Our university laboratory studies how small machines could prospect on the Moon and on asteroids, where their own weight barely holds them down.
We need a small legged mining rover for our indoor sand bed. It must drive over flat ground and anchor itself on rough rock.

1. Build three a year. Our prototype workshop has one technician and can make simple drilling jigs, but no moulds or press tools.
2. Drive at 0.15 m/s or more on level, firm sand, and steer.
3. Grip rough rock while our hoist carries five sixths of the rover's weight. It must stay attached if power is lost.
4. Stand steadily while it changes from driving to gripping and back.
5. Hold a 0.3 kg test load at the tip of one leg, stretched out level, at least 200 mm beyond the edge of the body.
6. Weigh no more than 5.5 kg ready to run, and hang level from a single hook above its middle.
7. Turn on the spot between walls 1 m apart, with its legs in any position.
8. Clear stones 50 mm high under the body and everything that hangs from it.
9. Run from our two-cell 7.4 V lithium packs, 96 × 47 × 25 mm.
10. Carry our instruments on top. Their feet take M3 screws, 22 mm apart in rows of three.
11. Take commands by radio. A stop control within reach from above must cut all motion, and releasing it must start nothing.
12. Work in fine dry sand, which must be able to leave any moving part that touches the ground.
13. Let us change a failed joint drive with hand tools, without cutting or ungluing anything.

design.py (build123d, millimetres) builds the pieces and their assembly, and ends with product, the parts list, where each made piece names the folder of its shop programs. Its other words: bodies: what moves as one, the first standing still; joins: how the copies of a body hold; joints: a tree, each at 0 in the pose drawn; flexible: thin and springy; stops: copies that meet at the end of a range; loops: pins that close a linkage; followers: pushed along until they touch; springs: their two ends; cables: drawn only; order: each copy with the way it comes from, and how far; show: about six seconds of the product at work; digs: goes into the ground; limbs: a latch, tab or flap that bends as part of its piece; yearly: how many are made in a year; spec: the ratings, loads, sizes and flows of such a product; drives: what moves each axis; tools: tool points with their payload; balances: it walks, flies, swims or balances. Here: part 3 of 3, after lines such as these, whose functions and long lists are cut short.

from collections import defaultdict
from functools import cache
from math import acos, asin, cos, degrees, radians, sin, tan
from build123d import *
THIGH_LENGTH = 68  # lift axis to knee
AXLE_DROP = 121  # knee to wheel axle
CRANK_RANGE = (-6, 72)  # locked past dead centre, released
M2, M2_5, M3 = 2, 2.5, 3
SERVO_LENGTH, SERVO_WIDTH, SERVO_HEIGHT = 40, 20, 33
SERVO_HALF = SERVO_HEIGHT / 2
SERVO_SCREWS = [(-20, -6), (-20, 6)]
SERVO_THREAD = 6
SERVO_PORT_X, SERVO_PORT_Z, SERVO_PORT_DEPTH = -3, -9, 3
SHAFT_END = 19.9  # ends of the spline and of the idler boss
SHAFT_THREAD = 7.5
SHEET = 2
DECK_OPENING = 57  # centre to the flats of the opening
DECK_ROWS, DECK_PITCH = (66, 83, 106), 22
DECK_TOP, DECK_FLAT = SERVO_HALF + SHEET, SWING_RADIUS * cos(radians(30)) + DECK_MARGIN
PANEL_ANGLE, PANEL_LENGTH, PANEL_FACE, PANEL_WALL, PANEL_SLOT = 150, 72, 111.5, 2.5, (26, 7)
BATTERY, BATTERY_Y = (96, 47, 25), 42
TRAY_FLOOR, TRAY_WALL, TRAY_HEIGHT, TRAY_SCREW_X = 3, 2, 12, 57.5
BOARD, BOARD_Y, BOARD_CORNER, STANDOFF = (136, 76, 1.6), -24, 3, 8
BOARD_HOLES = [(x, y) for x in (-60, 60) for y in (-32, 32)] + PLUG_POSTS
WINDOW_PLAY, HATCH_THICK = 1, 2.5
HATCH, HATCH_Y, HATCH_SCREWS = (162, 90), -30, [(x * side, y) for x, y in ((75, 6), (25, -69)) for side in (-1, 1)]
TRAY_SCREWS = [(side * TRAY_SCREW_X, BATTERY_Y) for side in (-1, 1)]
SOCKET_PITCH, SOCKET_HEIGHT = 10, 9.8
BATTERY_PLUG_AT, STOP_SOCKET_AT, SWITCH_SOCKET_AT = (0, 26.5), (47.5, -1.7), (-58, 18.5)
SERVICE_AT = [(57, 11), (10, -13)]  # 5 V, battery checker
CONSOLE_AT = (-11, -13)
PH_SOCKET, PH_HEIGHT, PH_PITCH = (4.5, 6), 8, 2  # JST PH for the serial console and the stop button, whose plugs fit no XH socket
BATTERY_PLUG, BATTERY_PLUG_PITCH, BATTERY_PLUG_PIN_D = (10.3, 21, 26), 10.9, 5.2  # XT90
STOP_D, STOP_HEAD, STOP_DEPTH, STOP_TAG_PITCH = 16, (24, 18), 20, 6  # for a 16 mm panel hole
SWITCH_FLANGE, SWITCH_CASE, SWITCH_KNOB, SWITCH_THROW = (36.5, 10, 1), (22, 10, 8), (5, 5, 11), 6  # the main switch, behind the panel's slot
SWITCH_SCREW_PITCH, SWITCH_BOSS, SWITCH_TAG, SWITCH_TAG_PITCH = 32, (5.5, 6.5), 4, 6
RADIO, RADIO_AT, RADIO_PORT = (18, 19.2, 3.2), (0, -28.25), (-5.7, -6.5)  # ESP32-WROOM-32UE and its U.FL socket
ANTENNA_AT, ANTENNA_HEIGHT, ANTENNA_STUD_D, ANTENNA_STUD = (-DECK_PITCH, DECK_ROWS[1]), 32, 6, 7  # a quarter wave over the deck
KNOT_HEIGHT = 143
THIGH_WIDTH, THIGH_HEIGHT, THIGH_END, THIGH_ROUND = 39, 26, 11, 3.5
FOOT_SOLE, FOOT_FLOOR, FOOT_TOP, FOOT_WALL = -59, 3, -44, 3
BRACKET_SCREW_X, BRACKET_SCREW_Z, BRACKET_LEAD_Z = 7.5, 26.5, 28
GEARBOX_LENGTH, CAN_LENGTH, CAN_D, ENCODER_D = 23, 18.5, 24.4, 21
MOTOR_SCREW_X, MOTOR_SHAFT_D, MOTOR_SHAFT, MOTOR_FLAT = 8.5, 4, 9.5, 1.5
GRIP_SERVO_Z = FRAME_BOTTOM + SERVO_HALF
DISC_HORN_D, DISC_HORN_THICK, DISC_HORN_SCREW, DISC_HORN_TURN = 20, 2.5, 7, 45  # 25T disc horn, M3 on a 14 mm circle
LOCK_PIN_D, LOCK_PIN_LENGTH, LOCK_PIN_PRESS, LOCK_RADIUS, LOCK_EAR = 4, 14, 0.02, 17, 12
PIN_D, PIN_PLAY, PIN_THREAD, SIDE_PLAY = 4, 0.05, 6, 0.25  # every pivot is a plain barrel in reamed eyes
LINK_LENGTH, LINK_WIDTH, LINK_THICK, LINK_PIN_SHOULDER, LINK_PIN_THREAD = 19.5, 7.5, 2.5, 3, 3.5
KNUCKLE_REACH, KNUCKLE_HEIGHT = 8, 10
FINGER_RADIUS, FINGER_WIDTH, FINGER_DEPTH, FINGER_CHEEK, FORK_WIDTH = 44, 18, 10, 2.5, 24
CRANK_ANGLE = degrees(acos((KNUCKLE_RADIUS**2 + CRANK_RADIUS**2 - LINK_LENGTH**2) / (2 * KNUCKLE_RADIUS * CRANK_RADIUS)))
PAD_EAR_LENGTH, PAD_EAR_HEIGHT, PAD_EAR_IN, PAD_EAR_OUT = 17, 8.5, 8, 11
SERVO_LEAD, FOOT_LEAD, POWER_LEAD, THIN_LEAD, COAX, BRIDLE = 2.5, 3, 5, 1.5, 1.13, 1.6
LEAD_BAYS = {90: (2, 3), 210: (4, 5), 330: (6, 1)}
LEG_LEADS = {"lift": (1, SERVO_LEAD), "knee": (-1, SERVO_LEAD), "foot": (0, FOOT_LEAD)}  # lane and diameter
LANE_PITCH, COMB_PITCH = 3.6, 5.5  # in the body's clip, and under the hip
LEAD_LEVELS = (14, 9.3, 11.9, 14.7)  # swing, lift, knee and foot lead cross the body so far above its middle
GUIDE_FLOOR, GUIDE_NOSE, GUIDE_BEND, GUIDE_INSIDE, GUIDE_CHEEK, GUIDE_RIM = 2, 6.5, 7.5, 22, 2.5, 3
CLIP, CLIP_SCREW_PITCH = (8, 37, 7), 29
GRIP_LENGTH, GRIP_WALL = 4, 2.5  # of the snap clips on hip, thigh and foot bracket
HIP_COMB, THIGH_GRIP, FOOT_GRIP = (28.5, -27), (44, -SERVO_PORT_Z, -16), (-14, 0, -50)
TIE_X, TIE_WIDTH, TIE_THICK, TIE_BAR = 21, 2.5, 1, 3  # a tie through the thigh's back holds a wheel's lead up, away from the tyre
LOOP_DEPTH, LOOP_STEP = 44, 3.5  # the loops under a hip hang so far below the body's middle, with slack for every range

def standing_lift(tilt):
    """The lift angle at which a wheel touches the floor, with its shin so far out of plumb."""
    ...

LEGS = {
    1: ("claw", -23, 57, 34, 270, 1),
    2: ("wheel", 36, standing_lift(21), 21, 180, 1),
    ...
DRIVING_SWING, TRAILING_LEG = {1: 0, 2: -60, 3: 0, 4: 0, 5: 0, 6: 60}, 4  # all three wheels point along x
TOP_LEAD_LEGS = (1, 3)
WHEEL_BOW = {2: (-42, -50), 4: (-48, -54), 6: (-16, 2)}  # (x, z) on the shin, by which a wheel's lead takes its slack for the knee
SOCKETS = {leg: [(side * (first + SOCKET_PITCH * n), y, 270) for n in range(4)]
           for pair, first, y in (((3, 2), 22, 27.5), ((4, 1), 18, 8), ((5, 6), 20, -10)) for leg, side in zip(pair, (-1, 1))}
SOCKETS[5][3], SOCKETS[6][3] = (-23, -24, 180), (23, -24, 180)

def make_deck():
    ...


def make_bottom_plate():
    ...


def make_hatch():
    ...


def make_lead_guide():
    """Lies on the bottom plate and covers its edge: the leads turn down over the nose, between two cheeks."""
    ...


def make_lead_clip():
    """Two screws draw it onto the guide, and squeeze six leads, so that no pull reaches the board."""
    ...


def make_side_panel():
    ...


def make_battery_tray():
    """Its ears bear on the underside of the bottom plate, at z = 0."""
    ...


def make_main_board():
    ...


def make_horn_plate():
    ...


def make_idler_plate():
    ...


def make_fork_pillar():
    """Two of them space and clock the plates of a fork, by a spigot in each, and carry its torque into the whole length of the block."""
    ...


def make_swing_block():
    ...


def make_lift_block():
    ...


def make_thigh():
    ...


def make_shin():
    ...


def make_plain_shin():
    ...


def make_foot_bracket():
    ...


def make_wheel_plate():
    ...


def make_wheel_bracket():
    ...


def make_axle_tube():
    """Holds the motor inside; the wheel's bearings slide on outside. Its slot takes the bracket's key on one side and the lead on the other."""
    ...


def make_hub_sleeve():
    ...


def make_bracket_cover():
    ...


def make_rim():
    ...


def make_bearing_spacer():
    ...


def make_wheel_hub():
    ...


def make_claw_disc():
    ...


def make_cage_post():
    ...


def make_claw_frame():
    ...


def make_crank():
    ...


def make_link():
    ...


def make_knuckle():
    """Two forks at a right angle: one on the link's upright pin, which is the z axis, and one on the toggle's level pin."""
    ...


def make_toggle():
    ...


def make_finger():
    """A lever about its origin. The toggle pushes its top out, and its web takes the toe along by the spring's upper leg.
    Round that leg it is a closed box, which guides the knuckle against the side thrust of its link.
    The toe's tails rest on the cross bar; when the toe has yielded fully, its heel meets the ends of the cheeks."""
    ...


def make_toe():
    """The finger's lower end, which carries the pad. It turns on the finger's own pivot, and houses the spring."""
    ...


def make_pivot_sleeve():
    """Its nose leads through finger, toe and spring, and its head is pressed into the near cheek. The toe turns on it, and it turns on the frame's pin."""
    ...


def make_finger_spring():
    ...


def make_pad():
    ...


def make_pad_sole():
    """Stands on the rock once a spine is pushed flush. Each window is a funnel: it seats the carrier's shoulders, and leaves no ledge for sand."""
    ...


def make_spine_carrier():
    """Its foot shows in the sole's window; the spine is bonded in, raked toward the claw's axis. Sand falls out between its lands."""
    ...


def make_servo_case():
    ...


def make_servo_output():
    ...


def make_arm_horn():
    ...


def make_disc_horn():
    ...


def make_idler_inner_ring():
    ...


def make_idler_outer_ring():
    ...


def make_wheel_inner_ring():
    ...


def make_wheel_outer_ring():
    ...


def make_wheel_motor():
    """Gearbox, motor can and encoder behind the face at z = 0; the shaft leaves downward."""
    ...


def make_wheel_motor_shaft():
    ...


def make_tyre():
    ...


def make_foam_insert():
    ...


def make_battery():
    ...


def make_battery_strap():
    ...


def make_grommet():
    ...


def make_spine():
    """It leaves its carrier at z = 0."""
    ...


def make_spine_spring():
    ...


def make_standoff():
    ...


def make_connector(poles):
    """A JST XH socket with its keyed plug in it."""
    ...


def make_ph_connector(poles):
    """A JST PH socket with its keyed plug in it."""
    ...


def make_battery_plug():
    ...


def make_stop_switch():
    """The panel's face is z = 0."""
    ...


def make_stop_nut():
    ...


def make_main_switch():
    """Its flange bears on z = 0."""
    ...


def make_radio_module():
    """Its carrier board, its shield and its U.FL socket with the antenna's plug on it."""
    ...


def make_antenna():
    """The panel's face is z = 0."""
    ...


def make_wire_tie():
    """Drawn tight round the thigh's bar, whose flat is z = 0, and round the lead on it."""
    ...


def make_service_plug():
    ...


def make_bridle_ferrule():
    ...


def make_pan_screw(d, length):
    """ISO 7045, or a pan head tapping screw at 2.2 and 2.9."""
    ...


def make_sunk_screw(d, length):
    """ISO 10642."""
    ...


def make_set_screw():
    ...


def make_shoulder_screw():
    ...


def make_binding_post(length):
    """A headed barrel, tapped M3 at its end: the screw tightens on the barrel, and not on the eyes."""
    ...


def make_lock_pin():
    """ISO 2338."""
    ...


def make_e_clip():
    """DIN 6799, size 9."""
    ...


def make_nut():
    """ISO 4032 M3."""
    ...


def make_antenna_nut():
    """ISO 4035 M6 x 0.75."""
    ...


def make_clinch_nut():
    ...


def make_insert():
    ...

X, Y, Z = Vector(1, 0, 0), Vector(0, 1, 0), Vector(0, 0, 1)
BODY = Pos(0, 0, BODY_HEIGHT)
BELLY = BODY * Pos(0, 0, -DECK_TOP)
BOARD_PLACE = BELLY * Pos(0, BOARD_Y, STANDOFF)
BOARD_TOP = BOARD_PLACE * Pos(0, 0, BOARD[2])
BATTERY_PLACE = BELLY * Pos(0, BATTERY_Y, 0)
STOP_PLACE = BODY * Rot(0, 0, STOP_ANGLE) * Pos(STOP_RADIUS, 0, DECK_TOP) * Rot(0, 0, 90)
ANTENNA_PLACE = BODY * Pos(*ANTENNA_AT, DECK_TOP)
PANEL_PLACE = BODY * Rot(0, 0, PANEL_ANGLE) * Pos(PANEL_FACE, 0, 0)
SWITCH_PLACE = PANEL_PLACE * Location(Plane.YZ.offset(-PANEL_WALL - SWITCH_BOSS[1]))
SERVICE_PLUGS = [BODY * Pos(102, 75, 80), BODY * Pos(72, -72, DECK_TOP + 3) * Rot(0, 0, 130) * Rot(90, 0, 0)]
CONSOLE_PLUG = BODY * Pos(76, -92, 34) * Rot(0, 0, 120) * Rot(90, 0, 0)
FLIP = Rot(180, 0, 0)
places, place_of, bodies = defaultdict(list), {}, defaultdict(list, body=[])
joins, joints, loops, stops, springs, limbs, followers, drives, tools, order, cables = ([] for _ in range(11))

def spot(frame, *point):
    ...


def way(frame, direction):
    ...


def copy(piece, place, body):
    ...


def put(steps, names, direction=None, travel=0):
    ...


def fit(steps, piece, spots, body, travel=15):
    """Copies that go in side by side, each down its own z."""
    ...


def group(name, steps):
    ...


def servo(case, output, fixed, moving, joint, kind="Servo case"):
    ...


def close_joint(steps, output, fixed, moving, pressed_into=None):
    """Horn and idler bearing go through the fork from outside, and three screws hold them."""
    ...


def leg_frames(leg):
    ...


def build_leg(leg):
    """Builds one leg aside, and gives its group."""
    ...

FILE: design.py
def build_rover():
    legs = {leg: build_leg(leg) for leg in LEGS}
    corners = [leg_frames(leg)[0] for leg in LEGS]
    panel_screws = [PANEL_PLACE * Pos(DECK_ROWS[-1] - PANEL_FACE, y, 0) for y in (-DECK_PITCH, DECK_PITCH)]

    steps = []
    board = copy("Main board", BOARD_PLACE, "body")
    put(steps, [board])
    on_board = [("Battery plug", *BATTERY_PLUG_AT, 0), ("Radio module", *RADIO_AT, 0), ("Console connector", *CONSOLE_AT, 0), ("Stop connector", *STOP_SOCKET_AT, 0)]
    on_board += [("Service connector", x, y, 0) for x, y in SERVICE_AT + [SWITCH_SOCKET_AT]]
    on_board += [("Motor connector" if n == 3 and LEGS[leg][0] == "wheel" else "Servo connector", *socket) for leg in LEGS for n, socket in enumerate(SOCKETS[leg])]
    soldered = [copy(piece, BOARD_TOP * Pos(x, y) * Rot(0, 0, angle), "body") for piece, x, y, angle in on_board]
    put(steps, soldered, Z, 10)
    joins.extend([name, board, "solder"] for name in soldered)
    board_group = group("board", steps)

    steps = []
    put(steps, [copy("Hatch", BELLY * Pos(0, 0, -HATCH_THICK), "body")])
    standoffs = [BELLY * Pos(x, y + BOARD_Y) for x, y in BOARD_HOLES]
    fit(steps, "Standoff", standoffs, "body")
    fit(steps, "Screw M3x6", [place * FLIP * Pos(0, 0, HATCH_THICK) for place in standoffs], "body")
    put(steps, board_group, Z, 20)
    fit(steps, "Screw M3x5", [BOARD_TOP * Pos(x, y) for x, y in BOARD_HOLES], "body", 30)
    electronics = group("electronics", steps)

    steps = []
    put(steps, [copy("Battery tray", BATTERY_PLACE, "body")])
    battery, strap = fit(steps, "Battery", [BATTERY_PLACE], "body", 20)[0], copy("Battery strap", BATTERY_PLACE, "body")
    steps.append({"put": [strap], "in_place": "tied"})
    joins.append([strap, battery, "tie"])  # it shuts with hook and loop
    pack = group("battery pack", steps)

    steps = []
    put(steps, [copy("Side panel", PANEL_PLACE, "body")])
    put(steps, [copy("Main switch", SWITCH_PLACE, "body")], way(SWITCH_PLACE, -Z), 15)
    fit(steps, "Tapping screw 2.2x6.5", [SWITCH_PLACE * Pos(side * SWITCH_SCREW_PITCH / 2, 0, -SWITCH_FLANGE[2]) * FLIP for side in (-1, 1)], "body")
    panel_group = group("panel", steps)

    steps = []
    put(steps, [copy("Deck", BODY * Pos(0, 0, SERVO_HALF), "body")])
    for piece, nut, place in (("Stop switch", "Stop nut", STOP_PLACE), ("Antenna", "Antenna nut", ANTENNA_PLACE)):
        fit(steps, piece, [place], "body", 25)
        fit(steps, nut, [place * FLIP * Pos(0, 0, SHEET)], "body", 25)
    deck_group = group("deck", steps)

    bottom = copy("Bottom plate", BELLY, "body")
    put(order, [bottom])
    joins.extend([nut, bottom, "press"] for nut in fit(order, "Clinch nut M3", [BELLY * Pos(x, y, SHEET) for x, y in HATCH_SCREWS + TRAY_SCREWS], "body"))
    for leg, corner in zip(LEGS, corners):
        put(order, servo(corner, leg_frames(leg)[1], "body", f"hip {leg}", f"swing {leg}"), Z, 15)
    servo_screws = [corner * Pos(x, y, 0) for corner in corners for x, y in SERVO_SCREWS]
    fit(order, "Screw M2x6", [place * FLIP * Pos(0, 0, DECK_TOP) for place in servo_screws], "body")
    put(order, panel_group, Z, 40)
    fit(order, "Tapping screw 2.9x9.5", [place * FLIP * Pos(0, 0, DECK_TOP) for place in panel_screws], "body")
    put(order, deck_group, Z, 15)
    fit(order, "Screw M2x6", [place * Pos(0, 0, DECK_TOP) for place in servo_screws], "body")
    fit(order, "Tapping screw 2.9x9.5", [place * Pos(0, 0, DECK_TOP) for place in panel_screws], "body")
    for leg, leg_group in legs.items():
        hip = leg_frames(leg)[1]
        put(order, leg_group, way(hip, X), 50)
        close_joint(order, hip, "body", f"hip {leg}")
    put(order, electronics, -Z, 40)
    fit(order, "Screw M3x6", [BELLY * Pos(x, y, -HATCH_THICK) * FLIP for x, y in HATCH_SCREWS], "body")
    for angle in LEAD_BAYS:  # the leads are plugged in and laid on the guide before the clip goes on
        guide = BODY * Rot(0, 0, angle) * Pos(DECK_ROWS[-1], 0, -SERVO_HALF)
        put(order, [copy("Lead guide", guide, "body")], way(guide, X), 20)
        order.append({"put": [copy("Lead clip", guide * Pos(0, 0, GUIDE_FLOOR), "body")], "path": [list(Z * 5), list(way(guide, X * 20))]})
        fit(order, "Tapping screw 2.9x9.5", [guide * Pos(0, side * CLIP_SCREW_PITCH / 2, -SHEET) * FLIP for side in (-1, 1)], "body")
    put(order, pack, -Z, 35)
    fit(order, "Screw M3x8", [BELLY * Pos(x, y, -TRAY_FLOOR) * FLIP for x, y in TRAY_SCREWS], "body")
    put(order, [copy("Service plug", place, "body") for place in SERVICE_PLUGS] + [copy("Console plug", CONSOLE_PLUG, "body")], Z, 15)
    fit(order, "Bridle ferrule", [BODY * Pos(0, 0, KNOT_HEIGHT)], "body")  # the wires are knotted here, and twisted shut at the deck


# ================================================================ leads
def on(body, frame, *points):
    return [(body, spot(frame, *point)) for point in points]


def lead(d, finish, route, widest=60):
    """A lead along straight runs between the route's corners, each corner rounded as widely as its runs allow."""
    runs = [b[1] - a[1] for a, b in zip(route, route[1:])]
    shares = [0] + [radians(a.get_angle(b)) / 2 for a, b in zip(runs, runs[1:])] + [0]
    shares = [max(tan(half), 0.001) for half in shares]
    through = [[route[0][0], list(route[0][1]), list(runs[0].normalized())]]
    for n, (body, corner) in enumerate(route[1:-1], 1):
        radius = min(widest, runs[n - 1].length / (shares[n - 1] + shares[n]), runs[n].length / (shares[n] + shares[n + 1]))
        for run, sign in ((runs[n - 1], -1), (runs[n], 1)):
            point = corner + run.normalized() * (sign * radius * shares[n])
            if (point - Vector(through[-1][1])).length > 1:
                through.append([body, list(point), list(run.normalized())])
    if (route[-1][1] - Vector(through[-1][1])).length <= 1:
        through.pop()
    through.append([route[-1][0], list(route[-1][1]), list(runs[-1].normalized())])
    cables.append({"d": d, "finish": finish, "through": through})

def wire_leg(leg):
    kind, side = LEGS[leg][0], LEGS[leg][5]
    corner, hip, thigh, shin, foot = leg_frames(leg)
    hip_body, thigh_body, shin_body = f"hip {leg}", f"thigh {leg}", f"shin {leg}"
    port, port_y, knee_port = SERVO_WIDTH / 2 - SERVO_PORT_DEPTH, -SERVO_PORT_Z, THIGH_LENGTH + SERVO_PORT_X
    angle, half = next((angle, 2 * pair.index(leg) - 1) for angle, pair in LEAD_BAYS.items() if leg in pair)
    bay = BODY * Rot(0, 0, angle) * Pos(DECK_ROWS[-1], 0, 0)

    def home(n):
        x, y, _ = SOCKETS[leg][n]
        return on("body", BODY, (x, y + BOARD_Y, LEAD_LEVELS[n])) + on("body", BOARD_TOP, (x, y, SOCKET_HEIGHT))

    def run_home(name, route):
        """Through the hip's comb, in a loop under the swing axis, up over the guide's nose, through the clip and over to the board."""
        n, (lane, d), (x, z) = list(LEG_LEADS).index(name) + 1, LEG_LEADS[name], HIP_COMB
        y, depth, bend = (1.5 * half - lane) * LANE_PITCH, LOOP_DEPTH + half * lane * LOOP_STEP, GUIDE_BEND + d / 2
        out, floor, across = GUIDE_NOSE + bend, GUIDE_FLOOR - SERVO_HALF + d / 2, lane * COMB_PITCH
        route += on(hip_body, hip, (x + GRIP_LENGTH / 2, across, z), (x - GRIP_LENGTH / 2, across, z), (18, across, z), (-12, across + half * 6, -depth))
        route += on("body", bay, (-8, half * 30, -depth), (out, y, -depth), (out, y, -31), (out, y, floor - bend), (out, y, floor), (GUIDE_NOSE, y, floor),
                    (-CLIP[0] / 2, y, floor), (-15, 1.3 * y, floor), (-27, half * 6 + 1.3 * y, LEAD_LEVELS[n]))
        if angle == 90:  # over the battery, and round its leads
            route += on("body", bay, (-50, half * 33 + 1.3 * y, LEAD_LEVELS[n]))
        lead(d, "black rubber", route + home(n), 18)

    lead(SERVO_LEAD, "black rubber", on("body", corner, (SERVO_PORT_X, port, SERVO_PORT_Z), (SERVO_PORT_X, 17.5, SERVO_PORT_Z), (-22, 17, -4), (-42, 12, LEAD_LEVELS[0])) + home(0))

    comb_z = HIP_COMB[1]
    route = on(thigh_body, thigh, (-SERVO_PORT_X, port_y, -port), (-SERVO_PORT_X, port_y, -20), (-SERVO_PORT_X, 35, -20))
    run_home("lift", route + on(hip_body, hip, (50, 26, -36), (42, COMB_PITCH, comb_z)))

    if leg in TOP_LEAD_LEGS:  # it lies flat as far as the shin's front wall comes
        flat = port + 3 * SERVO_LEAD
        route = on(thigh_body, thigh, (knee_port, port_y, port), (knee_port, port_y, flat), (56, port_y, flat), (48, port_y, flat), (34, 4 + side * 18, 22), (22, side * 38, 8))
        route += on(hip_body, hip, (62, side * 34, -36), (58, side * 6 - 11, -36))
    else:
        x, y, z = THIGH_GRIP
        route = on(thigh_body, thigh, (knee_port, y, -port), (knee_port, y, z), (x - GRIP_LENGTH / 2, y, z), (15, y, z + 1), (5, -4, z), (4, -34, -20)) + on(hip_body, hip, (50, -22, -35))
    run_home("knee", route + on(hip_body, hip, (42, -COMB_PITCH, comb_z)))

    if kind == "claw":
        z = GRIP_SERVO_Z + SERVO_PORT_Z
        route = on(shin_body, foot, (SERVO_PORT_X, port, z), (SERVO_PORT_X, 24, z), (11, 22, z + 13), (13, 21, -74), (2, 3, -66))
        x, _, z = FOOT_GRIP
        route += on(shin_body, shin, (2, 0, z), (x - GRIP_LENGTH / 2, 0, z), (-29, 0, z), (-30, side * 46, -52)) + on(hip_body, hip, (58, side * 62, -40), (50, side * 24, -58), (50, 0, -50))
    else:
        z, bow = (THIGH_HEIGHT + FOOT_LEAD) / 2, WHEEL_BOW[leg]
        route = on(shin_body, foot, (0, BRACKET_LEAD_Z, ENCODER_D / 2 - AXLE_DROP), (0, BRACKET_LEAD_Z, FOOT_SOLE + 2), (0, BRACKET_LEAD_Z, -40)) + on(shin_body, shin, (bow[0], -side * 38, bow[1]))
        route += on(thigh_body, thigh, (TIE_X, -side * 40, z + 9), (TIE_X, -side * 12, z), (TIE_X, -side * TIE_WIDTH, z), (TIE_X, side * THIGH_WIDTH / 2, z), (TIE_X, side * 31, z), (14, side * 36, -18))
        route += on(hip_body, hip, (57, side * 22, -37))
    run_home("foot", route + on(hip_body, hip, (43, 0, comb_z)))


def wire_body():
    for side, finish in ((1, "black rubber"), (-1, "red rubber")):
        x, y, top = BATTERY_PLUG_AT[0], BATTERY_PLUG_AT[1] + side * BATTERY_PLUG_PITCH / 2, BATTERY_PLUG[2]
        lead(POWER_LEAD, finish, on("body", BATTERY_PLACE, (22 - side * 6, side * 7 - 4, BATTERY[2]), (22 - side * 6, side * 7 - 4, STANDOFF + BOARD[2] + top + 3 * POWER_LEAD))
             + on("body", BOARD_TOP, (x, y, top + 3 * POWER_LEAD), (x, y, top)))
        x, y, tag = STOP_SOCKET_AT[0] + side * PH_PITCH / 2, STOP_SOCKET_AT[1], side * STOP_TAG_PITCH / 2
        route = on("body", STOP_PLACE, (tag, 0, -STOP_DEPTH), (tag, 0, -STOP_DEPTH - 6), (tag / 2, 12, -STOP_DEPTH - 4), (tag / 2, 16, -9.3))
        lead(THIN_LEAD, "black rubber", route + on("body", BOARD_TOP, (x, y, SOCKET_HEIGHT + 8), (x, y, PH_HEIGHT)), 18)
        x, y, tag = SWITCH_SOCKET_AT[0] - side * 1.25, SWITCH_SOCKET_AT[1], -SWITCH_CASE[2] - SWITCH_TAG
        route = on("body", SWITCH_PLACE, (side * SWITCH_TAG_PITCH / 2, 0, tag), (side * SWITCH_TAG_PITCH / 2, 0, tag - 12))
        lead(THIN_LEAD, "red rubber", route + on("body", BOARD_TOP, (x, y, SOCKET_HEIGHT + 8), (x, y, SOCKET_HEIGHT)), 18)
    x, y = RADIO_AT[0] + RADIO_PORT[0], RADIO_AT[1] + RADIO_PORT[1]
    route = on("body", ANTENNA_PLACE, (0, 0, -ANTENNA_STUD), (0, 0, -17)) + on("body", BODY, (-18, 73, 1.5), (-14, 68, 9), (-14, -20, 10), (-16, -44, 8))
    lead(COAX, "black rubber", route + on("body", BOARD_TOP, (x - 4, y + 7, RADIO[2] + 5), (x, y, RADIO[2] + 5), (x, y, RADIO[2])), 18)
    for side, colours in ((-1, ("yellow", "black")), (1, ("red", "red"))):
        ways = ([(80 + side * 1.5, 30, 9), (104 + side * 1.5, 62 - side * 1.5, 6), (101 + side * 6, 70, 45)],
                [(6 + side * 1.5, -60, 13), (9 + side * 1.5, -123, 8), (14 + side * 1.5, -120, 30), (46 + side * 1.5, -92, 36)])
        for (x, y), between, plug, colour in zip(SERVICE_AT, ways, SERVICE_PLUGS, colours):
            socket = on("body", BOARD_TOP, (x + side * 1.25, y, SOCKET_HEIGHT), (x + side * 1.25, y, SOCKET_HEIGHT + 12))
            lead(THIN_LEAD, f"{colour} rubber", socket + on("body", BODY, *between) + on("body", plug, (side * 1.5, 0, -10), (side * 1.5, 0, 0)), 18)
    for across, colour in ((-PH_PITCH, "black"), (0, "green"), (PH_PITCH, "yellow")):  # the console's ground, transmit and receive
        x, y = CONSOLE_AT[0] + across, CONSOLE_AT[1]
        route = on("body", BOARD_TOP, (x, y, PH_HEIGHT), (x, y, SOCKET_HEIGHT + 12))
        route += on("body", BODY, (across, -60, 9), (2 + across, -124, 2), (6 + across, -127 - across / 2, 25 - across / 2), (54 + across / 2, -108 - across, 35))
        lead(THIN_LEAD, f"{colour} rubber", route + on("body", CONSOLE_PLUG, (-across, 0, -10), (-across, 0, 0)), 18)
    for angle, y, tail in ((270, -DECK_PITCH, (-28, 0, 76)), (330, 0, (-52, 0, 68)), (90, -DECK_PITCH, (0, 0, 100)), (150, 0, None)):
        ray, hole, rim = BODY * Rot(0, 0, angle), DECK_ROWS[0], DECK_OPENING - 2
        route = on("body", ray, (rim + 1, y, 36), (hole, y, 26), (hole, y, 12), (rim, y, 12), (rim, y, 45), (1.6, 0, KNOT_HEIGHT - 12))
        knot = BODY * Pos(0, 0, KNOT_HEIGHT)
        route += on("body", ray, (1.6, 0, KNOT_HEIGHT + 14)) + (on("body", knot, tail) if tail else on("body", knot, (16, 0, 17), (40, 0, 2), (64, 0, -34)))
        lead(BRIDLE, "zinc steel", route, 24)


build_rover()
for number in LEGS:
    wire_leg(number)
wire_body()

if __name__ == "__main__":
    assembly = Compound(children=[
        *[at * make_bottom_plate() for at in places["Bottom plate"]],  # Bottom plate
        *[at * make_deck() for at in places["Deck"]],  # Deck
        *[at * make_hatch() for at in places["Hatch"]],  # Hatch
        *[at * make_lead_guide() for at in places["Lead guide"]],  # Lead guide
        *[at * make_lead_clip() for at in places["Lead clip"]],  # Lead clip
        *[at * make_side_panel() for at in places["Side panel"]],  # Side panel
        *[at * make_battery_tray() for at in places["Battery tray"]],  # Battery tray
        *[at * make_main_board() for at in places["Main board"]],  # Main board
        *[at * make_swing_block() for at in places["Swing block"]],  # Swing block
        *[at * make_lift_block() for at in places["Lift block"]],  # Lift block
        *[at * make_horn_plate() for at in places["Horn plate"]],  # Horn plate
        *[at * make_idler_plate() for at in places["Idler plate"]],  # Idler plate
        *[at * make_fork_pillar() for at in places["Fork pillar"]],  # Fork pillar
        *[at * make_thigh() for at in places["Thigh"]],  # Thigh
        *[at * make_shin() for at in places["Shin"]],  # Shin
        *[at * make_plain_shin() for at in places["Plain shin"]],  # Plain shin
        *[at * make_foot_bracket() for at in places["Foot bracket"]],  # Foot bracket
        *[at * make_wheel_plate() for at in places["Wheel plate"]],  # Wheel plate
        *[at * make_wheel_bracket() for at in places["Wheel bracket"]],  # Wheel bracket
        *[at * make_bracket_cover() for at in places["Bracket cover"]],  # Bracket cover
        *[at * make_axle_tube() for at in places["Axle tube"]],  # Axle tube
        *[at * make_hub_sleeve() for at in places["Hub sleeve"]],  # Hub sleeve
        *[at * make_rim() for at in places["Rim"]],  # Rim
        *[at * make_bearing_spacer() for at in places["Bearing spacer"]],  # Bearing spacer
        *[at * make_wheel_hub() for at in places["Wheel hub"]],  # Wheel hub
        *[at * make_claw_disc() for at in places["Claw disc"]],  # Claw disc
        *[at * make_cage_post() for at in places["Cage post"]],  # Cage post
        *[at * make_claw_frame() for at in places["Claw frame"]],  # Claw frame
        *[at * make_crank() for at in places["Crank"]],  # Crank
        *[at * make_link() for at in places["Link"]],  # Link
        *[at * make_knuckle() for at in places["Knuckle"]],  # Knuckle
        *[at * make_toggle() for at in places["Toggle"]],  # Toggle
        *[at * make_finger() for at in places["Finger"]],  # Finger
        *[at * make_toe() for at in places["Toe"]],  # Toe
        *[at * make_pivot_sleeve() for at in places["Pivot sleeve"]],  # Pivot sleeve
        *[at * make_finger_spring() for at in places["Finger spring"]],  # Finger spring
        *[at * make_pad() for at in places["Pad"]],  # Pad
        *[at * make_pad_sole() for at in places["Pad sole"]],  # Pad sole
        *[at * make_spine_carrier() for at in places["Spine carrier"]],  # Spine carrier
        *[at * make_spine() for at in places["Spine"]],  # Spine
        *[at * make_spine_spring() for at in places["Spine spring"]],  # Spine spring
        *[at * make_servo_case() for at in places["Servo case"]],  # Servo case
        *[at * make_servo_output() for at in places["Servo output"]],  # Servo output
        *[at * make_servo_case() for at in places["Grip servo case"]],  # Grip servo case
        *[at * make_servo_output() for at in places["Grip servo output"]],  # Grip servo output
        *[at * make_arm_horn() for at in places["Arm horn"]],  # Arm horn
        *[at * make_disc_horn() for at in places["Disc horn"]],  # Disc horn
        *[at * make_idler_inner_ring() for at in places["Idler inner ring"]],  # Idler inner ring
        *[at * make_idler_outer_ring() for at in places["Idler outer ring"]],  # Idler outer ring
        *[at * make_wheel_inner_ring() for at in places["Wheel inner ring"]],  # Wheel inner ring
        *[at * make_wheel_outer_ring() for at in places["Wheel outer ring"]],  # Wheel outer ring
        *[at * make_wheel_motor() for at in places["Wheel motor"]],  # Wheel motor
        *[at * make_wheel_motor_shaft() for at in places["Wheel motor shaft"]],  # Wheel motor shaft
        *[at * make_tyre() for at in places["Tyre"]],  # Tyre
        *[at * make_foam_insert() for at in places["Foam insert"]],  # Foam insert
        *[at * make_battery() for at in places["Battery"]],  # Battery
        *[at * make_battery_strap() for at in places["Battery strap"]],  # Battery strap
        *[at * make_grommet() for at in places["Grommet"]],  # Grommet
        *[at * make_standoff() for at in places["Standoff"]],  # Standoff
        *[at * make_connector(3) for at in places["Servo connector"]],  # Servo connector
        *[at * make_connector(6) for at in places["Motor connector"]],  # Motor connector
        *[at * make_connector(2) for at in places["Service connector"]],  # Service connector
        *[at * make_ph_connector(3) for at in places["Console connector"]],  # Console connector
        *[at * make_ph_connector(2) for at in places["Stop connector"]],  # Stop connector
        *[at * make_battery_plug() for at in places["Battery plug"]],  # Battery plug
        *[at * make_stop_switch() for at in places["Stop switch"]],  # Stop switch
        *[at * make_stop_nut() for at in places["Stop nut"]],  # Stop nut
        *[at * make_main_switch() for at in places["Main switch"]],  # Main switch
        *[at * make_radio_module() for at in places["Radio module"]],  # Radio module
        *[at * make_antenna() for at in places["Antenna"]],  # Antenna
        *[at * make_antenna_nut() for at in places["Antenna nut"]],  # Antenna nut
        *[at * make_wire_tie() for at in places["Wire tie"]],  # Wire tie
        *[at * make_service_plug() for at in places["Service plug"]],  # Service plug
        *[at * make_service_plug() for at in places["Console plug"]],  # Console plug
        *[at * make_bridle_ferrule() for at in places["Bridle ferrule"]],  # Bridle ferrule
        *[at * make_pan_screw(2, 6) for at in places["Screw M2x6"]],  # Screw M2x6
        *[at * make_pan_screw(2, 8) for at in places["Screw M2x8"]],  # Screw M2x8
        *[at * make_pan_screw(2.5, 6) for at in places["Screw M2.5x6"]],  # Screw M2.5x6
        *[at * make_pan_screw(3, 5) for at in places["Screw M3x5"]],  # Screw M3x5
        *[at * make_pan_screw(3, 6) for at in places["Screw M3x6"]],  # Screw M3x6
        *[at * make_pan_screw(3, 8) for at in places["Screw M3x8"]],  # Screw M3x8
        *[at * make_pan_screw(3, 10) for at in places["Screw M3x10"]],  # Screw M3x10
        *[at * make_pan_screw(3, 12) for at in places["Screw M3x12"]],  # Screw M3x12
        *[at * make_pan_screw(3, 14) for at in places["Screw M3x14"]],  # Screw M3x14
        *[at * make_sunk_screw(2, 8) for at in places["Sunk screw M2x8"]],  # Sunk screw M2x8
        *[at * make_sunk_screw(3, 6) for at in places["Sunk screw M3x6"]],  # Sunk screw M3x6
        *[at * make_sunk_screw(3, 8) for at in places["Sunk screw M3x8"]],  # Sunk screw M3x8
        *[at * make_pan_screw(2.2, 6.5) for at in places["Tapping screw 2.2x6.5"]],  # Tapping screw 2.2x6.5
        *[at * make_pan_screw(2.9, 9.5) for at in places["Tapping screw 2.9x9.5"]],  # Tapping screw 2.9x9.5
        *[at * make_pan_screw(2.9, 16) for at in places["Tapping screw 2.9x16"]],  # Tapping screw 2.9x16
        *[at * make_set_screw() for at in places["Set screw M3x4"]],  # Set screw M3x4
        *[at * make_shoulder_screw() for at in places["Shoulder screw"]],  # Shoulder screw
        *[at * make_binding_post(10) for at in places["Binding post 4x10"]],  # Binding post 4x10
        *[at * make_binding_post(18) for at in places["Binding post 4x18"]],  # Binding post 4x18
        *[at * make_binding_post(22) for at in places["Binding post 4x22"]],  # Binding post 4x22
        *[at * make_binding_post(24) for at in places["Binding post 4x24"]],  # Binding post 4x24
        *[at * make_lock_pin() for at in places["Lock pin"]],  # Lock pin
        *[at * make_e_clip() for at in places["E-clip 9"]],  # E-clip 9
        *[at * make_nut() for at in places["Nut M3"]],  # Nut M3
        *[at * make_clinch_nut() for at in places["Clinch nut M3"]],  # Clinch nut M3
        *[at * make_insert() for at in places["Insert M3x3"]],  # Insert M3x3
    ])


# ================================================================ product
def made(name, material, finish):
    return {name: {"folder": name.lower().replace(" ", "_"), "material": material, "finish": finish}}


def unit(bought, finish, material, grams, threads=()):
    return {"bought": bought, "finish": finish, "material": material, "grams": grams, **({"threads": list(threads)} if threads else {})}


def thread(d, x, y, start, end, male=False):
    return {"male": male, "d": d, "pitch": {2: 0.4, 3: 0.5, 6: 0.75, 16: 1}[d], "from": [x, y, start], "to": [x, y, end]}


def pose(claws, crank, wheels=None, driving=True, rolled=0):
    """Every driven joint, measured from the pose as drawn; claws and wheels give (lift, shin tilt) of those legs."""
    move = {}
    for leg, (kind, swing_now, lift_now, tilt_now, _, _) in LEGS.items():
        lift, tilt = claws if kind == "claw" else wheels or (lift_now, tilt_now)
        move[f"swing {leg}"] = DRIVING_SWING[leg] - swing_now if driving or kind == "claw" else 0
        move[f"lift {leg}"] = round(lift - lift_now, 1)
        move[f"knee {leg}"] = round(lift - tilt - lift_now + tilt_now, 1)
        if kind == "claw":
            move[f"grip {leg}"] = round(crank - CRANK_ANGLE, 1)
        else:
            move[f"wheel {leg}"] = -rolled if leg == TRAILING_LEG else rolled
    return move


RAISED, PLANTED, ROLLING, TUCKED = (70, 80), (33.5, 0), (standing_lift(0), 0), (65, 45)
SHUT, OPEN, DRIVE_TURN = CRANK_RANGE[0], CRANK_RANGE[1] - 1, 400
SERVO = "double-shaft serial bus servo 7.4 V, 3.4 N m and 3 A at stall, 275:1 steel spur gears, potentiometer, 25T spline"
GRIP_SERVO = SERVO + ", black case"
GEARMOTOR = "DC gear motor 25GA-310 7.4 V, 103:1, 60 rpm, 0.8 N m and 1.3 A at stall, with Hall encoder and a fixed 6-core lead that ends in an XH plug"
TYRE = "model-car tyre 88 x 38 with chevron tread and foam insert"
IDLER, WHEEL_BEARING = "flanged ball bearing F693ZZ 3 x 8 x 4", "ball bearing 6706ZZ 30 x 37 x 4"
CASE_THREADS = [thread(M2, x, y, side * SERVO_HALF, side * (SERVO_HALF - SERVO_THREAD)) for x, y in SERVO_SCREWS for side in (-1, 1)] + [thread(M3, 0, 0, -SHAFT_END, SHAFT_THREAD - SHAFT_END)]
OUTPUT_THREADS = [thread(M3, 0, 0, SHAFT_END, SHAFT_END - SHAFT_THREAD)]
WHITE, BLACK, ANODISED, ALLOY = "white plastic", "black plastic", "black anodised", "aluminium 6061-T6"

product = {
    "name": "Six-legged wheel-and-claw space mining rover",
    "yearly": 3,
    "pieces": {
        **made("Bottom plate", ALLOY, "aluminium"),
        **made("Deck", ALLOY, "aluminium"),
        **made("Hatch", ALLOY, "aluminium"),
        **made("Lead guide", "PA12", BLACK),
        **made("Lead clip", "PA12", BLACK),
        **made("Side panel", "PA12", WHITE),
        **made("Battery tray", "PA12", BLACK),
        **made("Main board", "FR4", "green plastic"),
        **made("Swing block", "PA12", BLACK),
        **made("Lift block", "PA12", WHITE),
        **made("Horn plate", ALLOY, ANODISED),
        **made("Idler plate", ALLOY, ANODISED),
        **made("Fork pillar", ALLOY, ANODISED),
        **made("Thigh", "PA12", WHITE),
        **made("Shin", "PA12", WHITE),
        **made("Plain shin", "PA12", WHITE),
        **made("Foot bracket", "PA12", WHITE),
        **made("Wheel plate", ALLOY, ANODISED),
        **made("Wheel bracket", "PA12", BLACK),
        **made("Bracket cover", "PA12", BLACK),
        **made("Axle tube", ALLOY, ANODISED),
        **made("Hub sleeve", ALLOY, ANODISED),
        **made("Rim", "PA12", BLACK),
        **made("Bearing spacer", "PA12", BLACK),
        **made("Wheel hub", "brass C360", "brass"),
        **made("Claw disc", ALLOY, ANODISED),
        **made("Cage post", "stainless steel 303", "stainless steel"),
        **made("Claw frame", "PA12", BLACK),
        **made("Crank", ALLOY, ANODISED),
        **made("Link", ALLOY, ANODISED),
        **made("Knuckle", "PA12", BLACK),
        **made("Toggle", "PA12", BLACK),
        **made("Finger", "PA12", BLACK),
        **made("Toe", "PA12", BLACK),
        **made("Pivot sleeve", "brass C360", "brass"),
        **made("Finger spring", "spring steel", "steel"),
        **made("Pad", "PA12", WHITE),
        **made("Pad sole", "PA12", WHITE),
        **made("Spine carrier", "PA12", BLACK),
        "Spine": unit("hardened steel needle 1.2 x 11.5, 60 HRC, point ground to R0.02", "steel", "steel", 0.08),
        "Spine spring": unit("compression spring 0.15 x 3 x 12 free, 0.02 N/mm, stainless", "stainless steel", "steel", 0.015),
        "Servo case": unit(SERVO, "#c8327d paint", "aluminium", 56, CASE_THREADS),
        "Servo output": unit(SERVO, "steel", "steel", 6, OUTPUT_THREADS),
        "Grip servo case": unit(GRIP_SERVO, BLACK, "aluminium", 56, CASE_THREADS),
        "Grip servo output": unit(GRIP_SERVO, "steel", "steel", 6, OUTPUT_THREADS),
        "Arm horn": unit("single-arm servo horn 25T", ANODISED, "aluminium", 2),
        "Disc horn": unit("disc servo horn 25T, 20 mm", ANODISED, "aluminium", 2, [thread(M3, at.position.X, at.position.Y, SHAFT_END + DISC_HORN_THICK, SHAFT_END) for at in PolarLocations(DISC_HORN_SCREW, 4)]),
        "Idler inner ring": unit(IDLER, "steel", "steel", 0.3),
        "Idler outer ring": unit(IDLER, "steel", "steel", 0.7),
        "Wheel inner ring": unit(WHEEL_BEARING, "steel", "steel", 3),
        "Wheel outer ring": unit(WHEEL_BEARING, "steel", "steel", 5),
        "Wheel motor": unit(GEARMOTOR, "steel", "steel", 72, [thread(M3, x, 0, 0, 5) for x in (-MOTOR_SCREW_X, MOTOR_SCREW_X)]),
        "Wheel motor shaft": unit(GEARMOTOR, "steel", "steel", 1.7),
        "Tyre": unit(TYRE, "black rubber", "rubber", 70),
        "Foam insert": unit(TYRE, "dark grey foam", "foam", 5),
        "Battery": unit("lithium polymer battery 2S 7.4 V 4600 mAh 30C with 80 A protection board and thermistor", BLACK, "plastic", 225),
        "Battery strap": {**unit("hook-and-loop battery strap 20 mm", "black fabric", "fabric", 4), "flexible": True},
        "Grommet": unit("slit rubber grommet with two lips, for a 5 mm hole and a 3 mm lead", "black rubber", "rubber", 0.1),
        "Standoff": unit("hexagon standoff M3 x 8, tapped through", "brass", "brass", 1, [thread(M3, 0, 0, 0, STANDOFF)]),
        "Servo connector": unit("JST XH 3-pole socket with keyed plug, 3 A", WHITE, "PA6", 0.6),
        "Motor connector": unit("JST XH 6-pole socket with keyed plug, 3 A", WHITE, "PA6", 1.1),
        "Service connector": unit("JST XH 2-pole socket with keyed plug, 3 A", WHITE, "PA6", 0.4),
        "Console connector": unit("JST PH 3-pole socket with keyed plug, 2 A", WHITE, "PA6", 0.3),
        "Stop connector": unit("JST PH 2-pole socket with keyed plug, 2 A", WHITE, "PA6", 0.2),
        "Battery plug": unit("XT90 socket with keyed plug, 45 A, 90 A peak", "yellow plastic", "PA6", 14),
        "Stop switch": unit("emergency stop switch 16 mm with mushroom head, latching, twist to release, positive-opening break contact 30 V 1 A", "red plastic", "PA6", 12, [thread(STOP_D, 0, 0, 0, -10, male=True)]),
        "Stop nut": unit("panel nut M16 x 1", BLACK, "PA6", 0.4, [thread(STOP_D, 0, 0, 0, 3)]),
        "Main switch": unit("panel slide switch, single pole, on-off, 30 V 3 A", BLACK, "PA6", 4),
        "Radio module": unit("ESP32-WROOM-32UE radio controller module with U.FL socket, 3.3 V", "stainless steel", "FR4", 2.5),
        "Antenna": unit("whip antenna 2.4 GHz, 32 mm, with M6 x 0.75 stud and a fixed 1.13 coaxial lead that ends in a U.FL plug", BLACK, "brass", 3, [thread(ANTENNA_STUD_D, 0, 0, 0, -ANTENNA_STUD, male=True)]),
        "Antenna nut": {"bought": "ISO4035 M6x0.75"},
        "Wire tie": {**unit("plastic-coated wire tie 2.5 x 100, twisted shut by hand", BLACK, "plastic", 0.1), "flexible": True},
        "Service plug": unit("keyed 2-pole service plug", WHITE, "PA6", 1),
        "Console plug": unit("keyed 3-pole service plug", WHITE, "PA6", 1),
        "Bridle ferrule": unit("wire rope ferrule", "aluminium", "aluminium", 1),
        "Shoulder screw": unit("shoulder screw 4 x 3, M3", "blackened steel", "steel", 1, [thread(M3, 0, 0, 0, -LINK_PIN_THREAD, male=True)]),
        **{f"Binding post 4x{length}": unit(f"binding post 4 x {length}, tapped M3", "stainless steel", "steel", round(0.1 * length, 1), [thread(M3, 0, 0, -length, PIN_THREAD - length)])
           for length in (KNUCKLE_HEIGHT, FINGER_WIDTH, 2 * PAD_EAR_OUT, FORK_WIDTH)},
        # Every screw in a metal thread is set with threadlocker
        **{f"Screw {size}": {"bought": f"ISO7045 {size}"} for size in ("M2x6", "M2x8", "M2.5x6", "M3x5", "M3x6", "M3x8", "M3x10", "M3x12", "M3x14")},
        **{f"Sunk screw {size}": {"bought": f"ISO10642 {size}", "finish": "blackened steel"} for size in ("M2x8", "M3x6", "M3x8")},
        "Tapping screw 2.2x6.5": {"bought": "TAPPING 2.2x6.5", "finish": "blackened steel"},
        **{f"Tapping screw {size}": {"bought": f"TAPPING {size}"} for size in ("2.9x9.5", "2.9x16")},
        "Set screw M3x4": {"bought": "ISO4026 M3x4"},
        "Lock pin": {"bought": f"ISO2338 {LOCK_PIN_D}x{LOCK_PIN_LENGTH}"},
        "E-clip 9": {"bought": "DIN6799 9", "finish": "blackened steel"},
        "Nut M3": {"bought": "ISO4032 M3"},
        "Clinch nut M3": {"bought": "CLINCH M3"},
        "Insert M3x3": {"bought": "INSERT M3x3"},
    },
    "bodies": dict(bodies),
    "joins": joins,
    "joints": joints,
    "loops": loops,
    "stops": stops,
    "springs": springs,
    "limbs": limbs,
    "followers": followers,
    # A finger drags its pad 11 mm. Wherever the pad catches, its spring pulls with 12 to 35 N and lets the other fingers go on; the crank
    # passes dead centre under its rated torque, and then holds with no current. A spine's spring pushes with 0.05 to 0.13 N; all are drawn at the outer end of their travel
    "drives": drives,
    "tools": tools,
    "balances": True,  # it walks on two tripods
    "digs": [name for name in place_of if name.startswith("Spine-")],
    # Rails. VIN: the 2S battery, 7.4 V, by two 10 AWG leads to the XT90 plug J1, which stays in until the battery is charged: 27 A with every drive at its
    # rated torque, 67 A with all stalled.
    # VDRIVE_L (legs 3, 4, 5: 14 A rated, 34 A stalled) and VDRIVE_R (legs 1, 2, 6: 13 A, 33 A): 7.4 V, each by a 30 A fuse (F1, F2) and two transistors.
    # All four (Q1 to Q4) conduct only while the stop button's break contact, by two thin leads to J6, is closed and the controller U3 holds ARM high.
    # U3 drops ARM when the drive rails fall or its radio link is lost, and raises it only on a new command: releasing the button starts nothing.
    # The link runs over the whip antenna on the deck, by a coaxial lead to the U.FL socket of U3.
    # +5V: 0.3 A from VIN by its own resettable fuse F3, the main switch (two thin leads to J7) and U1. +3V3: 0.25 A from +5V by U2. Both stay on when the
    # drives are stopped or a bank's fuse blows. With the main switch off, ARM is low, both banks are shut and nothing draws from the battery.
    # Three sets of thin leads, each with its own GND, end in loose plugs: +5V from J2, the battery's voltage through a resistor from J4, the serial console (TXD, RXD) from J5.
    # 21 servos (swing, lift and knee of each leg, grip of each claw), 3 A at stall: each holds its own bridge and potentiometer, and has its own 3-core
    # 22 AWG lead (GND, 7.4 V, bus) to the socket J<leg>1 to J<leg>4, behind a resettable 3 A fuse of the same number; U3 talks on the bus through U4 and U5.
    # 3 wheel motors, 1.3 A at stall: a 1.8 A bridge each (U20, U40, U60) that shuts off on a short, by a 6-core lead to J24, J44 and J64, which also
    # takes +3V3 to the Hall encoder and its A and B to U3. The inertial sensor U6 and three voltage dividers are on the board. No brakes, no fan.
    # The last four cables are the lifting bridle, and carry no current.
    "cables": cables,
    "order": order,
    "show": [
        {"move": pose(RAISED, OPEN, driving=False), "seconds": 1},  # let go, and raise the claws
        {"move": pose(RAISED, OPEN, ROLLING), "seconds": 1},  # line the wheels up, under plumb shins
        {"move": pose(RAISED, OPEN, ROLLING, rolled=DRIVE_TURN), "seconds": 1.3, "steady": True},
        {"move": pose(PLANTED, OPEN, ROLLING, rolled=DRIVE_TURN), "seconds": 1.1},  # set the claws down square
        {"move": pose(PLANTED, SHUT, ROLLING, rolled=DRIVE_TURN), "seconds": 0.8},  # drag the spines in, and lock
        {"move": pose(PLANTED, SHUT, TUCKED, rolled=DRIVE_TURN), "seconds": 0.9},  # anchored: the wheels come off the ground
    ],
    "spec": {"grams": 4300, "volts": 7.4},
}
